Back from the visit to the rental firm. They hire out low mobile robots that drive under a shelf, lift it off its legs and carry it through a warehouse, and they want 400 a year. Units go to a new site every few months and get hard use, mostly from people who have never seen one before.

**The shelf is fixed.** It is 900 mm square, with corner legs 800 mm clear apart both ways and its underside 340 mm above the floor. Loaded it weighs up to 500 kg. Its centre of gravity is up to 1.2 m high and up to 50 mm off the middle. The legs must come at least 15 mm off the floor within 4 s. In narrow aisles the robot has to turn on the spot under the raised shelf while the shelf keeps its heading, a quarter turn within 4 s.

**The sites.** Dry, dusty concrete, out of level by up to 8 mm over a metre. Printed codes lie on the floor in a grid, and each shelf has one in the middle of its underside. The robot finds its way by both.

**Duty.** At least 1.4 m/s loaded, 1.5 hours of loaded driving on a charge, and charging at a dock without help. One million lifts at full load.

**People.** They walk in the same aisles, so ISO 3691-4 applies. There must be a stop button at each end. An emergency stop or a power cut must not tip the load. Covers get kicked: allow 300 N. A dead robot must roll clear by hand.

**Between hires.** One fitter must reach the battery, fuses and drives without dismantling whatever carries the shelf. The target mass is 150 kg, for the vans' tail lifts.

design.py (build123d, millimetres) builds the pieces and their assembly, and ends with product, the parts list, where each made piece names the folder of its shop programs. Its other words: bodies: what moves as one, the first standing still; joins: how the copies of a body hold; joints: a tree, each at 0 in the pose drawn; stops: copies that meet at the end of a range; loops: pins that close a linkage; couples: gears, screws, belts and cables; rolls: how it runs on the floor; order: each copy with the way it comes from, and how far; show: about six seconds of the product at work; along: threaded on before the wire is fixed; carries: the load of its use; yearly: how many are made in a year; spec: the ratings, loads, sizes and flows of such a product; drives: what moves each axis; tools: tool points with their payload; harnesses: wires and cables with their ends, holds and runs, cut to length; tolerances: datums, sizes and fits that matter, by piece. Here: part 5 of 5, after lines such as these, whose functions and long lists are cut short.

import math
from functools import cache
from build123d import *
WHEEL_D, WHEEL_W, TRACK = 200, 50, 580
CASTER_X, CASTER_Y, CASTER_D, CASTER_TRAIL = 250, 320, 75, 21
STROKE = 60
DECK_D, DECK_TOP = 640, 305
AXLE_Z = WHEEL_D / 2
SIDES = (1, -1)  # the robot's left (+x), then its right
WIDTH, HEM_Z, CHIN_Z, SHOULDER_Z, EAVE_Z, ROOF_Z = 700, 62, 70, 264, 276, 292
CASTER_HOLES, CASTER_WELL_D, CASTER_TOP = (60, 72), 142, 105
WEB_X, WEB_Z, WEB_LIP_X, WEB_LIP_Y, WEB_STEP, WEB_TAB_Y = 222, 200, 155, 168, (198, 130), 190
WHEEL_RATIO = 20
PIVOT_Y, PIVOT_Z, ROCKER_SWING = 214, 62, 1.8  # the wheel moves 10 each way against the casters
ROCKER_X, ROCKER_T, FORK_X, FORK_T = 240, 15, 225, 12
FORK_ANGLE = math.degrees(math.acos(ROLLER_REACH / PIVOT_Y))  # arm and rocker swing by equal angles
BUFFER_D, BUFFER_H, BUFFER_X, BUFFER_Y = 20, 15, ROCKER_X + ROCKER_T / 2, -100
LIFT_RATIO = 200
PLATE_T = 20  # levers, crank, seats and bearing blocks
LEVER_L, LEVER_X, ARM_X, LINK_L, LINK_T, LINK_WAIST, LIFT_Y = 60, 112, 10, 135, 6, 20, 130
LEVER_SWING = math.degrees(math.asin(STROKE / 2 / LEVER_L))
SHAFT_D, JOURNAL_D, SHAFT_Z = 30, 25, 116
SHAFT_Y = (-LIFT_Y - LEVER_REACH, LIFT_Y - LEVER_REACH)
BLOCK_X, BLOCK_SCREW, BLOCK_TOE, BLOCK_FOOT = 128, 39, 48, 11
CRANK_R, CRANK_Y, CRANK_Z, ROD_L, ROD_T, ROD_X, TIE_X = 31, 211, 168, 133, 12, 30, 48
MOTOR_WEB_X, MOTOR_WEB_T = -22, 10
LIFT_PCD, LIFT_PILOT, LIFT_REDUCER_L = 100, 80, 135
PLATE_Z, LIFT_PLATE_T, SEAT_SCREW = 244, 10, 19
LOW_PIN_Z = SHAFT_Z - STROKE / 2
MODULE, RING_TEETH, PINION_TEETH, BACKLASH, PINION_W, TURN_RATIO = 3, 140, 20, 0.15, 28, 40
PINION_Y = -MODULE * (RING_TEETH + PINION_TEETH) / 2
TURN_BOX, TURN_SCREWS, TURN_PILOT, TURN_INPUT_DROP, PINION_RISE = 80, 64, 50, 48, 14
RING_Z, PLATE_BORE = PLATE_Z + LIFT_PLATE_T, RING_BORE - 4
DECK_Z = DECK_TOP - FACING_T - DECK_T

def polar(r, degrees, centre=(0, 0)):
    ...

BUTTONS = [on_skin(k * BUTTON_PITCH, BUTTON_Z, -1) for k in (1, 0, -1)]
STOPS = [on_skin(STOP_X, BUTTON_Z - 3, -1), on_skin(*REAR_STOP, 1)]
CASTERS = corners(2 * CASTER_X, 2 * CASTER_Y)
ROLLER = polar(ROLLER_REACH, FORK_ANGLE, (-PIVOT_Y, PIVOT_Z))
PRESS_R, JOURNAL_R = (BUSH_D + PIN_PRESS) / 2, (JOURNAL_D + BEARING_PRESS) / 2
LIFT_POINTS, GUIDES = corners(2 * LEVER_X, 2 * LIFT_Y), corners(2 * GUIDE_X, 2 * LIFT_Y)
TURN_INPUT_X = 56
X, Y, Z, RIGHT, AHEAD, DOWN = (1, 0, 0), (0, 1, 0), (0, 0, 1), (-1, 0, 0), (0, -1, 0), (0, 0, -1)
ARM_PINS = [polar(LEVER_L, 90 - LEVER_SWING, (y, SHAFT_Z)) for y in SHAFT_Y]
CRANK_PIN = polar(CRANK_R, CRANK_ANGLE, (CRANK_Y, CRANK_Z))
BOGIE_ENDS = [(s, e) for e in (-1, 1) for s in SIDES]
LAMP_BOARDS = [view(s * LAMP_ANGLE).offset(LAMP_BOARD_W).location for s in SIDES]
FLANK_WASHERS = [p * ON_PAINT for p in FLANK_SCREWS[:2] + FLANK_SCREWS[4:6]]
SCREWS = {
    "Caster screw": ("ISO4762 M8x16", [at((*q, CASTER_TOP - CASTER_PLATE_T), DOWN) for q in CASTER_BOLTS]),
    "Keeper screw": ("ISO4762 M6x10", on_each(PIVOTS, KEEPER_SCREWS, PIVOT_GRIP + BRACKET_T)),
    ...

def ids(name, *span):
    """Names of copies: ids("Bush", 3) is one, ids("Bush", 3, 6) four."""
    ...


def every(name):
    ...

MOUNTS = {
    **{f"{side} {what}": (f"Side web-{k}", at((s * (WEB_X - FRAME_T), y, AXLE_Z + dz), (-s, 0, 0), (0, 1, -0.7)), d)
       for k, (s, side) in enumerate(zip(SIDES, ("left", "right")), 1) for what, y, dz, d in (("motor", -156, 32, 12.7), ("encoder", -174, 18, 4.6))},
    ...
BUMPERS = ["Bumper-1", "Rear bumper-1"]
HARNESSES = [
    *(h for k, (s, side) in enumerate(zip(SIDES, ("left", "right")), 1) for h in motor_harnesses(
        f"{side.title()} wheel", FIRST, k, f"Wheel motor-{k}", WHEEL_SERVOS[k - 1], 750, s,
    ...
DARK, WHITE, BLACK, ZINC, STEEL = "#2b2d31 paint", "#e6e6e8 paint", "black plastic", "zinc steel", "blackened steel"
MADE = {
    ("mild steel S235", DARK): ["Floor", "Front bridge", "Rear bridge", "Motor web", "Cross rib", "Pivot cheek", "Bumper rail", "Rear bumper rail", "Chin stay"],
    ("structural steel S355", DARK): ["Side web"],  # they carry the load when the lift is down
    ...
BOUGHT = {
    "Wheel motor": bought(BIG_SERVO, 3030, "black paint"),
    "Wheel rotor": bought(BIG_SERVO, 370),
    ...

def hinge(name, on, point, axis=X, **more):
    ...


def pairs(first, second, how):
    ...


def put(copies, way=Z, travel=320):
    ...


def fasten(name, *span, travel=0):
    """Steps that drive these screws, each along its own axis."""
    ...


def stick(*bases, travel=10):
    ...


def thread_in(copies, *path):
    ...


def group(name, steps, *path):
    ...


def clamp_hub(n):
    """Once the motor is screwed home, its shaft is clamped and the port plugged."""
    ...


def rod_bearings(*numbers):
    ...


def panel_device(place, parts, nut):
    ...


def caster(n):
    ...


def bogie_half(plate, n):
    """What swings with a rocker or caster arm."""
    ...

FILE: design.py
def bogie_steps(plate, n):
    """It is welded, reamed and bushed, and takes its caster, which is swivelled aside for each pair of screws."""
    s, e = BOGIE_ENDS[n - 1]
    return [put(plate), put(f"Pivot tube-{n}", (-s * e, 0, 0), 80), put(f"Caster shoe-{n}", (0, e, 0), 50),
            put(f"Pivot bush-{2 * n - 1}", (-s, 0, 0), 30), put(f"Pivot bush-{2 * n}", (s, 0, 0), 30), put(caster(n), DOWN, 60),
            *(thread_in(screw, (0, 0, -16.5), (side * 40, 0, 0)) for screw, side in zip(ids("Caster screw", 4 * n - 3, 4 * n), SIDES * 2))]


BODIES = {"frame": ["Floor-1"]}
JOINTS, COUPLES, DRIVE_UNITS, WHEEL_MOTORS, SIDE_COVERS, SHAFT_SETS, LINKS, UPPER_PINS = ([] for _ in range(8))
LIFT_LEVERS = ["Lever-1", "Lever-2", "Lever-4", "Lever-5"]
LOWER_PINS = ["Link pin-1", "Flag pin-1", "Link pin-2", "Link pin-3"]
WEBS, BRIDGES, RAILS = ids("Side web", 1, 2), ["Front bridge-1", "Rear bridge-1"], ["Bumper rail-1", "Rear bumper rail-1"]
BOGIE_PLATES = ids("Caster arm", 1, 2) + ids("Rocker", 1, 2)
JOINS = [
    *pairs([*BRIDGES, *WEBS, *ids("Pivot cheek", 1, 4), *RAILS], ["Floor-1"], "weld"),  # MIG fillets, stitched
    *([web, bridge_, "weld"] for web in WEBS for bridge_ in BRIDGES),
    *pairs(["Floor-1", "Rear bridge-1", "Cross rib-1"], ["Motor web-1"], "weld"), *pairs(["Floor-1", *WEBS], ["Cross rib-1"], "weld"),  # MIG fillets, unbroken
    *pairs(ids("Clinch nut", 1, 2), RAILS[:1], "press"),
    *pairs(ids("Pivot cheek", 1, 4), sorted(BRIDGES * 2), "weld"),
    *pairs(ids("Pivot tube", 1, 4) + ids("Caster shoe", 1, 4), BOGIE_PLATES, "weld"),  # MIG fillets, all round; none between arm and side web
    *pairs(ids("Dowel", 1, 8), ["Floor-1"] * 4 + ids("Battery ledge", 1, 2) + ["Slewing inner ring-1"] * 2, "press"),  # m6 in H7, driven in with retaining compound
    *pairs(ids("Bush", 1, 16), LIFT_LEVERS + ids("Lift seat", 1, 4) + ids("Guide sleeve", 1, 4) * 2, "press"),  # drawn as fitted, 0.05 larger as sold
    *pairs(ids("Pivot bush", 1, 8), sorted(ids("Pivot tube", 1, 4) * 2), "press"),  # likewise
    *pairs(ids("Key", 1, 6), ["Rock shaft-1"] * 3 + ["Rock shaft-2"] * 3, "press"),
    *pairs(["Crank pin-1", "Tie pin-1", "Arm pin-1"], ["Crank-1", "Lever-3", "Lever-6"], "press"),
    *pairs(ids("Rod bearing race", 1, 4), ["Connecting rod-1"] * 2 + ["Tie rod-1"] * 2, "press"),
    *pairs(ids("Shaft bearing race", 1, 4), ids("Bearing block", 1, 4), "press"),
    *pairs(ids("Shaft bearing ball", 1, 4), ["Rock shaft-1"] * 2 + ["Rock shaft-2"] * 2, "press"),
    *pairs(ids("Wheel rotor", 1, 2) + ids("Servo rotor", 1, 2), [*ids("Wheel reducer input", 1, 2), "Lift reducer input-1", "Turn reducer input-1"], "clamp"),  # the key carries the torque
    *pairs(ids("Port plug", 1, 4), [*ids("Wheel reducer", 1, 2), "Lift reducer-1", "Turn reducer-1"], "press"),
    *pairs(ids("Standoff", 1, 4), ["Electrics tray-1"], "press"),
    *pairs(ids("Tyre", 1, 2), ids("Wheel hub", 1, 2), "overmould"),  # the tread is pressed and cured onto the blasted and primed hub
    *pairs(ids("Rest pad", 1, 4), ids("Guide sleeve", 1, 4), "glue"),
    *pairs(BUMPERS, RAILS, "glue"),
    *pairs(ids("Tie mount", 1, len(MOUNTS)), [base for base, _, _ in MOUNTS.values()], "glue"),
    ["Deck facing-1", "Deck disc-1", "glue"], ["Camera pane-1", "Throat ring-1", "glue"], *pairs(ids("Battery pad", 1, 2), ["Battery strap-1"], "glue"),
    ["Window frame-1", "Nose panel-1", "glue"], ["Window-1", "Window frame-1", "glue"],
]

for k, (s, side) in enumerate(zip(SIDES, ("left", "right")), 1):
    out, inward, axle, Side = (s, 0, 0), (-s, 0, 0), (s * TRACK / 2, 0, AXLE_Z), side.title()
    BODIES[f"{side} rocker"] = [*bogie_half(f"Rocker-{k}", k + 2), f"Roller-{k}", f"Roller washer-{k}", f"Roller nut-{k}", f"Wheel reducer-{k}", f"Wheel motor-{k}",
                                f"Port plug-{k}", *ids("Wheel reducer screw", 8 * k - 7, 8 * k), *ids("Wheel motor screw", 4 * k - 3, 4 * k)]
    BODIES[f"{side} arm"] = bogie_half(f"Caster arm-{k}", k)
    BODIES[f"{side} wheel"] = [f"Wheel hub-{k}", f"Tyre-{k}", f"Wheel reducer output-{k}", *ids("Hub screw", 8 * k - 7, 8 * k)]
    BODIES[f"{side} rotor"] = [f"Wheel rotor-{k}", f"Wheel reducer input-{k}", f"Clamp screw-{k}"]
    JOINTS += [hinge(f"{side} rocker", "frame", (s * BUFFER_X, PIVOT_Y, PIVOT_Z), range=[-ROCKER_SWING, ROCKER_SWING]),  # follows bumps and dips
               hinge(f"{side} arm", "frame", (s * BUFFER_X, -PIVOT_Y, PIVOT_Z)),
               hinge(f"{side} wheel", f"{side} rocker", axle), hinge(f"{side} rotor", f"{side} rocker", (s * WEB_X, 0, AXLE_Z))]
    COUPLES.append({"follows": f"{side} rotor", "drive": f"{side} wheel", "ratio": WHEEL_RATIO, "between": [f"Wheel reducer input-{k}", f"Wheel reducer output-{k}"], "unit": True})
    JOINS += pairs([f"{Side} lens-1", f"{Side} panel-1"], [f"{Side} lamp housing-1"], "glue")  # the lens sits on butyl tape and peels off to change the board
    DRIVE_UNITS += [
        *group(f"{side} bogie", [*bogie_steps(f"Rocker-{k}", k + 2), put([f"Wheel reducer-{k}", f"Wheel reducer output-{k}", f"Wheel reducer input-{k}"], inward, 100),
                                 *fasten("Wheel reducer screw", 8 * k - 7, 8 * k),
                                 put(f"Roller washer-{k}", inward, 10), put(f"Roller-{k}", inward, 30), put(f"Roller nut-{k}", out, 10),
                                 *group(f"{side} arm", bogie_steps(f"Caster arm-{k}", k), (0, *polar(-120, FORK_ANGLE)))], (0, 0, 250)),
        *(step for n in (k, k + 2) for step in (put(f"Pivot shim-{n}"), put(f"Rocker pin-{n}", out, 150), put(f"Pin keeper-{n}"), *fasten("Keeper screw", 2 * n - 1, 2 * n))),
        *group(f"{side} wheel", [put(f"Wheel hub-{k}"), {"put": [f"Tyre-{k}"], "in_place": "poured"}], (s * 120, 0, 0)),  # the rubber flows round the hub in the mould
        *fasten("Hub screw", 8 * k - 7, 8 * k)]
    WHEEL_MOTORS += [thread_in([f"Wheel motor-{k}", f"Wheel rotor-{k}"], (-s * 105, 0, 0), (0, 0, 200)),
                     thread_in(ids("Wheel motor screw", 4 * k - 3, 4 * k), (-s * 180, 0, 0), (0, 0, 200)), *clamp_hub(k)]
    lamp_way = tuple(Plane(LAMP_BOARDS[k - 1]).z_dir)
    SIDE_COVERS += group(f"{side} cover", [
        put(f"{Side} lamp housing-1"), put(f"{Side} lamp board-1", lamp_way, 60), *fasten("Lamp screw", 2 * k - 1, 2 * k),
        put(f"{Side} panel-1", lamp_way, 60), put(f"{Side} lens-1", (s, -1, 0), 30)], (s * 300, 0, 0))

for k, (end, y) in enumerate(zip(("front", "rear"), SHAFT_Y), 1):
    arm, pin = f"Lever-{3 * k}", ("Tie pin-1", "Arm pin-1")[k - 1]
    eyes = (["Rod bearing ball-4", "Circlip-11"], [*ids("Rod bearing ball", 2, 3), "Rod washer-1", "Circlip-10"])[k - 1]
    end_cap = [f"Tie pin washer-{k}", f"Tie pin screw, thread lock-{k}"]
    BODIES[f"{end} shaft"] = [f"Rock shaft-{k}", pin, *end_cap, *eyes, *(c for name in ("Lever", "Key", "Set screw") for c in ids(name, 3 * k - 2, 3 * k)),
                              f"Long spacer-{k}", f"Short spacer-{k}", *(c for name in ("Shaft bearing ball", "Bush", "Thrust ring") for c in ids(name, 2 * k - 1, 2 * k))]
    JOINTS.append(hinge(f"{end} shaft", "frame", (0, y, SHAFT_Z)))
    steps = [put(f"Rock shaft-{k}"), put(f"Key-{3 * k}", (0, *polar(1, 90 - LEVER_SWING)), 20),
             *group(f"{end} rod lever", [put(arm), put(pin, X, 30), *(put(copy, RIGHT, 20) for copy in end_cap)], (160, 0, 0))]
    for j, (s, spacer) in enumerate(zip(SIDES, ("Short spacer", "Long spacer"))):
        n, lever, out = 2 * k - 1 + j, 3 * k - 2 + j, (s, 0, 0)
        steps += [put(f"{spacer}-{k}", out, 160), put(f"Key-{lever}", (0, *polar(1, -LEVER_SWING)), 20), put(f"Lever-{lever}", out, 70), put(f"Thrust ring-{n}", out, 40),
                  put(f"Bush-{n}", X, 30), put([f"Shaft bearing race-{n}", f"Shaft bearing ball-{n}"], out, 40), put(f"Bearing block-{n}", out, 40)]
    SHAFT_SETS += group(f"{end} shaft", steps + fasten("Set screw", 3 * k - 2, 3 * k), (0, 0, 300))

for n, ((x, y), lower) in enumerate(zip(LIFT_POINTS, LOWER_PINS), 1):
    upper, s, e = f"Link pin-{n + 3}", x / LEVER_X, y / LIFT_Y
    BODIES[f"link {n}"] = [*ids("Link plate", 2 * n - 1, 2 * n), lower, upper, f"Circlip-{n}", f"Circlip-{n + 4}"]
    JOINTS.append(hinge(f"link {n}", "front shaft" if y < 0 else "rear shaft", (x, y, LOW_PIN_Z)))
    past_rod_pin = [(0, 0, 30), (0, 30, 0)] if s > 0 else []
    LINKS += [put(ids("Link plate", 2 * n - 1, 2 * n)), thread_in(lower, (-s * 40, 0, 0), *past_rod_pin, (0, 0, 250)), put(f"Circlip-{n}", (s, 0, 0), 10)]
    UPPER_PINS += [thread_in(upper, (-s * 40, 0, 0), (0, -e * 80, 0), (0, 0, 150)), put(f"Circlip-{n + 4}", (s, 0, 0), 8)]

for n, ((x, y), carrier) in enumerate(zip(CASTERS, ("left arm", "right arm", "left rocker", "right rocker")), 1):
    BODIES[f"swivel {n}"], BODIES[f"caster {n}"] = [f"Caster fork-{n}"], [f"Caster wheels-{n}"]
    JOINTS += [hinge(f"swivel {n}", carrier, (x, y, CASTER_TOP - 10), Z), hinge(f"caster {n}", f"swivel {n}", (x, y + CASTER_TRAIL, CASTER_D / 2))]

BODIES |= {
    "crank": ["Crank-1", "Lift reducer output-1", "Crank pin-1", *every("Crank screw"), "Rod bearing ball-1", "Circlip-9"],
    "lift rotor": ["Servo rotor-1", "Lift reducer input-1", "Clamp screw-3"],
    "connecting rod": ["Connecting rod-1", *ids("Rod bearing race", 1, 2)],
    "tie rod": ["Tie rod-1", *ids("Rod bearing race", 3, 4)],
    "lift": ["Lift plate-1", *ids("Lift seat", 1, 4), *ids("Bush", 5, 8), *ids("Guide post", 1, 4), *ids("Post washer", 1, 4), *ids("Dowel", 7, 8),
             "Slewing inner ring-1", "Turn reducer-1", "Port plug-4", "Servo motor-2", *ids("Motor screw", 5, 8), "Proximity switch-3", "Switch nut-3",
             *every("Post screw"), *every("Seat screw"), *every("Ring screw"), *every("Turn reducer screw"), "Front skirt-1", "Rear skirt-1", *every("Skirt screw")],
    "turntable": ["Deck disc-1", "Slewing gear ring-1", "Deck facing-1", "Throat ring-1", "Camera pane-1", *every("Deck screw"), *every("Throat screw")],
    "pinion": ["Pinion-1", "Turn reducer output-1", "Pinion washer-1", "Pinion screw-1"],
    "turn rotor": ["Servo rotor-2", "Turn reducer input-1", "Clamp screw-4"],
}
JOINTS += [
    {"name": "lift", "type": "slide", "on": "frame", "moves": "lift", "at": (0, 0, PLATE_Z), "axis": Z, "range": [0, STROKE]},  # the crank's dead centre ends it at the top
    hinge("turntable", "lift", (0, 0, DECK_Z), Z),
    hinge("pinion", "lift", (0, PINION_Y, RING_Z), Z),
    hinge("turn rotor", "lift", (TURN_INPUT_X, PINION_Y, PLATE_Z - TURN_INPUT_DROP)),
    hinge("crank", "frame", (0, CRANK_Y, CRANK_Z)),
    hinge("lift rotor", "frame", (MOTOR_WEB_X - LIFT_REDUCER_L, CRANK_Y, CRANK_Z)),
    hinge("connecting rod", "crank", (ROD_X, *CRANK_PIN)),
    hinge("tie rod", "rear shaft", (TIE_X, *ARM_PINS[1])),
]
COUPLES += [
    {"follows": "lift rotor", "drive": "crank", "ratio": LIFT_RATIO, "between": ["Lift reducer input-1", "Lift reducer output-1"], "unit": True},
    {"follows": "pinion", "drive": "turntable", "ratio": -RING_TEETH / PINION_TEETH, "between": ["Pinion-1", "Slewing gear ring-1"]},
    {"follows": "turn rotor", "drive": "pinion", "ratio": TURN_RATIO, "between": ["Turn reducer input-1", "Turn reducer output-1"], "unit": True},
]

ORDER = [
    # The welded frame
    put("Floor-1"), put(BRIDGES), put("Cross rib-1"), put("Motor web-1"), put(WEBS), put(ids("Pivot cheek", 1, 4)), put(RAILS),
    put(ids("Clinch nut", 1, 2), Y, 10), put(ids("Rib grommet", 1, 2), AHEAD, 20), put("Drag strap-1"), thread_in("Drag screw-1", (0, 0, 20), (-60, 0, 0), (0, 0, 250)),
    put(ids("Dowel", 1, 4)), put(ids("Stop buffer", 1, 2) + ids("Buffer", 1, 4)),
    *stick("Floor-1", *BRIDGES), *stick(*WEBS, travel=90),
    put(ids("Rear sensor", 1, 3) + ids("Charge contact", 1, 2) + ["Rescue socket-1"], Y, 100), *fasten("Sensor screw", 7, 18),
    put("Precharge unit-1", AHEAD, 100), *fasten("Unit screw", 21, 22),
    put("Bumper-1", AHEAD, 200), put("Rear bumper-1", Y, 200),
    # Bogies and wheels
    *DRIVE_UNITS,
    # Lift shafts, the wheel motors over their feet, the stop plates over the reducers' ports, then links, lift drive, crank, rods and guides
    put(ids("Block shim", 1, 4)), *SHAFT_SETS, *fasten("Block screw", travel=250), *WHEEL_MOTORS,
    *(step for k in (1, 2) for step in group(f"stop plate {k}", [put(f"Stop plate-{k}"), put(f"Stop buffer-{k + 2}", DOWN, 20)], (0, 0, 100))), *fasten("Stop plate screw"), *LINKS,
    *group("lift drive", [put(["Lift reducer-1", "Lift reducer output-1", "Lift reducer input-1"]), put(["Servo motor-1", "Servo rotor-1"], RIGHT, 50),
                          *fasten("Motor screw", 1, 4), *clamp_hub(3)], (-27, 0, 0), (0, 0, 200)), thread_in(every("Lift reducer screw"), (40, 0, 0), (0, 0, 200)),
    *group("crank", [put("Crank-1"), put("Crank pin-1", RIGHT, 50)], (10, 0, 0), (0, 0, 150)), *fasten("Crank screw"),
    *group("connecting rod", [put("Connecting rod-1"), *rod_bearings(1, 2)], (40, 0, 0), (0, 0, 150)), put(["Circlip-9", "Rod washer-1"], X, 25),
    *group("tie rod", [put("Tie rod-1"), *rod_bearings(3, 4)], (22, 0, 0), (0, 0, 150)), put(ids("Circlip", 10, 11), X, 6),
    put("Crank guard-1"), *fasten("Guard screw"),
    *(step for n in range(1, 5) for step in group(f"guide {n}", [put(f"Guide sleeve-{n}"), put(f"Bush-{n + 8}", Z, 40), put(f"Bush-{n + 12}", DOWN, 40), put(f"Rest pad-{n}")], (0, 0, 100))),
    # Sensors, cover supports and electrics
    *group("readers", [put("Reader bracket-1"), put(ids("Code reader", 1, 2), Y, 40), put("Inertial unit-1", AHEAD, 40), *fasten("Sensor screw", 1, 6)], (0, -8, 0), (0, 0, 300)),
    *group("lift switches", [put("Switch bracket-1"), put(ids("Proximity switch", 1, 2), X, 40), put(ids("Switch nut", 1, 2), X, 40)], (0, 0, 300)),
    *fasten("Bracket screw"), put(ids("Battery ledge", 1, 2)), *fasten("Ledge screw"), put(ids("Dowel", 5, 6)),
    put(ids("Tail stay", 1, 2)), put(ids("Cover post", 1, 2), X, 60), put(ids("Cover post", 3, 4), RIGHT, 60), *fasten("Foot screw"), *stick("Cover post-4"),
    put("Sill-1", X, 60), put("Sill-2", RIGHT, 60), put(ids("Panel cleat", 1, 4)), *fasten("Sill screw"),
    put("Converter-1", RIGHT, 150), put(["Radio-1", "Speaker-1"], X, 150), *fasten("Unit screw", 15, 20),
    put(ids("Cable channel", 1, 2)), *fasten("Channel screw"), *stick(*ids("Cable channel", 1, 2)),
    *group("electrics", [put("Electrics tray-1"), put(ids("Standoff", 1, 4), DOWN, 20), put("Grommet-1"), *stick("Electrics tray-1"),
                         put("Cable post-1"), *fasten("Cable post screw"), *stick("Cable post-1"),
                         put([*ids("Servo drive", 1, 4), "Fuse block-1", "Contactor-1", "Safety relay-1", "Main board-1"]),
                         *fasten("Unit screw", 1, 14), *fasten("Board screw"), *stick(*ids("Servo drive", 1, 2))], (0, 0, 250)),
    *fasten("Tray screw"), *fasten("Earth screw"), put(ids("Prop spacer", 1, 2)), put(ids("Roof prop", 1, 2)), *fasten("Prop screw"),
    # Lift plate and turntable
    *group("lift plate", [
        put("Lift plate-1"), put(ids("Lift seat", 1, 4), DOWN, 30), *fasten("Seat screw"), put(ids("Bush", 5, 8), X, 25),
        put(ids("Guide post", 1, 4), DOWN, 30), put(ids("Post washer", 1, 4)), *fasten("Post screw"),
        put(["Turn reducer-1", "Turn reducer output-1", "Turn reducer input-1"], DOWN, 60), *fasten("Turn reducer screw"),
        put(["Servo motor-2", "Servo rotor-2"], X, 50), *fasten("Motor screw", 5, 8), *clamp_hub(4), put("Proximity switch-3", DOWN, 30), put("Switch nut-3", DOWN, 40)], (0, 0, 250)),
    *fasten("Sleeve screw", travel=80), *UPPER_PINS,
    *group("slewing ring", [put(["Slewing inner ring-1", "Slewing gear ring-1"]), put(ids("Dowel", 7, 8), DOWN, 20)], (0, 0, 100)),
    *fasten("Ring screw"), put("Pinion-1"), put("Pinion washer-1"), *fasten("Pinion screw"),
    put(["Front skirt-1", "Rear skirt-1"]), *fasten("Skirt screw"),
    # Side covers, top shell and deck
    *SIDE_COVERS, *(put(f"Flank washer-{n}", tuple(Plane(p).z_dir), 10) for n, p in enumerate(FLANK_WASHERS, 1)), *fasten("Flank screw"), *fasten("Cover screw", 1, 4),
    put("Top shell-1"), *fasten("Cover screw", 9, 12),
    put("Deck disc-1"), *fasten("Deck screw"), put("Deck facing-1"), put("Throat ring-1"), *fasten("Throat screw"), put("Camera pane-1"),
    # What comes off in service: nose, battery and tail
    *group("nose", [
        put("Nose panel-1"), put("Window frame-1", Y, 100), put("Window-1", AHEAD, 30),
        *(step for n, p in enumerate(BUTTONS, 1) for step in panel_device(p, [f"Button-{n}", f"Button cap-{n}"], f"Button nut-{n}")),
        *panel_device(STOPS[0], ["Stop switch-1", "Stop knob-1"], "Stop nut-1"),
        put("Nose bracket-1", Y, 100), *fasten("Window screw"), *stick("Nose bracket-1"), put(["Scanner-1", "Chin stay-1"], Y, 100), *fasten("Scanner screw")], (0, -200, 0)),
    *fasten("Nose screw", travel=40),
    *group("battery", [put("Battery-1"), *group("strap", [put("Battery strap-1"), put(ids("Battery pad", 1, 2), DOWN, 160)], (0, 0, 200))], (0, 0, 11), (0, 200, 0)),
    *fasten("Strap screw", travel=150),
    *group("tail", [put("Tail panel-1"), *panel_device(STOPS[1], ["Stop switch-2", "Stop knob-2"], "Stop nut-2")], (0, 200, 0)), *fasten("Cover screw", 5, 8),
]

PAYLOAD = 500
product = {
    "name": "Shelf-lifting warehouse robot",
    "yearly": 400,
    "pieces": {**{name: {"folder": name.lower().replace(" ", "_"), "material": material, "finish": finish} for (material, finish), names in MADE.items() for name in names},
               **BOUGHT, **{name: {"bought": standard} for name, (standard, _) in SCREWS.items()},
               **{name: {"bought": SCREWS[name][0], "finish": finish} for name, finish in (("Throat screw", STEEL), ("Nose screw", STEEL), ("Flank screw", ZINC), ("Cover screw", ZINC))}},
    "tolerances": {"Rock shaft": {"features": [{"at": (JOURNAL_R, 0, s * (BLOCK_X + PLATE_T / 2)), "size": "js7"} for s in SIDES]},
                   "Crank pin": {"features": [{"at": (PRESS_R, 0, PLATE_T / 2), "size": [0, 0.02]}]}},
    "bodies": BODIES,
    "joins": JOINS,
    "joints": JOINTS,
    "loops": [{"between": ["connecting rod", "rear shaft"], "at": (ROD_X, *ARM_PINS[1]), "axis": X},
              {"between": ["tie rod", "front shaft"], "at": (TIE_X, *ARM_PINS[0]), "axis": X},
              *({"between": [f"link {n}", "lift"], "at": (x, y, LOW_PIN_Z + LINK_L), "axis": X} for n, (x, y) in enumerate(LIFT_POINTS, 1)),
              *({"between": [f"{side} arm", f"{side} rocker"], "type": "slot", "at": (s * (FORK_X + FORK_T / 2), *ROLLER), "axis": X, "along": (0, *polar(1, FORK_ANGLE))}
                for s, side in zip(SIDES, ("left", "right")))],
    "couples": COUPLES,
    "stops": [{"joint": "lift", "at": 0, "between": ["Lift plate-1", "Rest pad-1"]},
              *({"joint": f"{side} rocker", "at": way * ROCKER_SWING, "between": [f"Rocker-{k}", f"Stop buffer-{k + 1 - way}"]}
                for k, side in enumerate(("left", "right"), 1) for way in (1, -1))],
    "rolls": {"along": AHEAD, "wheels": [["left wheel", "Tyre-1"], ["right wheel", "Tyre-2"], *([f"caster {n}", f"Caster wheels-{n}"] for n in range(1, 5))]},
    # Wheels: 2.39 N m x 20 x 0.95. Lift: 1.27 N m x 200 x 0.82 on the crank at mid stroke; its peak is the reducer's 260 N m.
    # Turntable: 1.27 N m x 280 x 0.8; its peak is the reducer's 60 N m x 7 x 0.95.
    "drives": [{"joint": "left wheel", "by": ["Wheel motor-1", "Wheel rotor-1"], "rated": 45, "peak": 135, "speed": 900, "brake": True},
               {"joint": "right wheel", "by": ["Wheel motor-2", "Wheel rotor-2"], "rated": 45, "peak": 135, "speed": 900, "brake": True},
               {"joint": "lift", "by": ["Servo motor-1", "Servo rotor-1"], "rated": 6500, "peak": 8100, "speed": 36, "brake": True},
               {"joint": "turntable", "by": ["Servo motor-2", "Servo rotor-2"], "rated": 285, "peak": 400, "speed": 64, "brake": True}],
    "tools": [{"on": "Deck disc-1", "at": (0, 0, DECK_TOP), "payload_kg": PAYLOAD}],
    "carries": [{"on": ["Deck facing-1"], "newtons": round(PAYLOAD * 9.81)}],
    "harnesses": HARNESSES,
    "order": ORDER,
    "show": [{"light": True, "seconds": 0.3}, {"move": {"roll": 400}, "seconds": 1.2}, {"move": {"lift": STROKE}, "seconds": 1.7},
             {"move": {"turntable": 90, "roll": 900}, "seconds": 2}, {"move": {"lift": 0}, "seconds": 1.7}],
    "spec": {"grams": 150000, "size": [WIDTH, 930, DECK_TOP], "volts": 48},
}
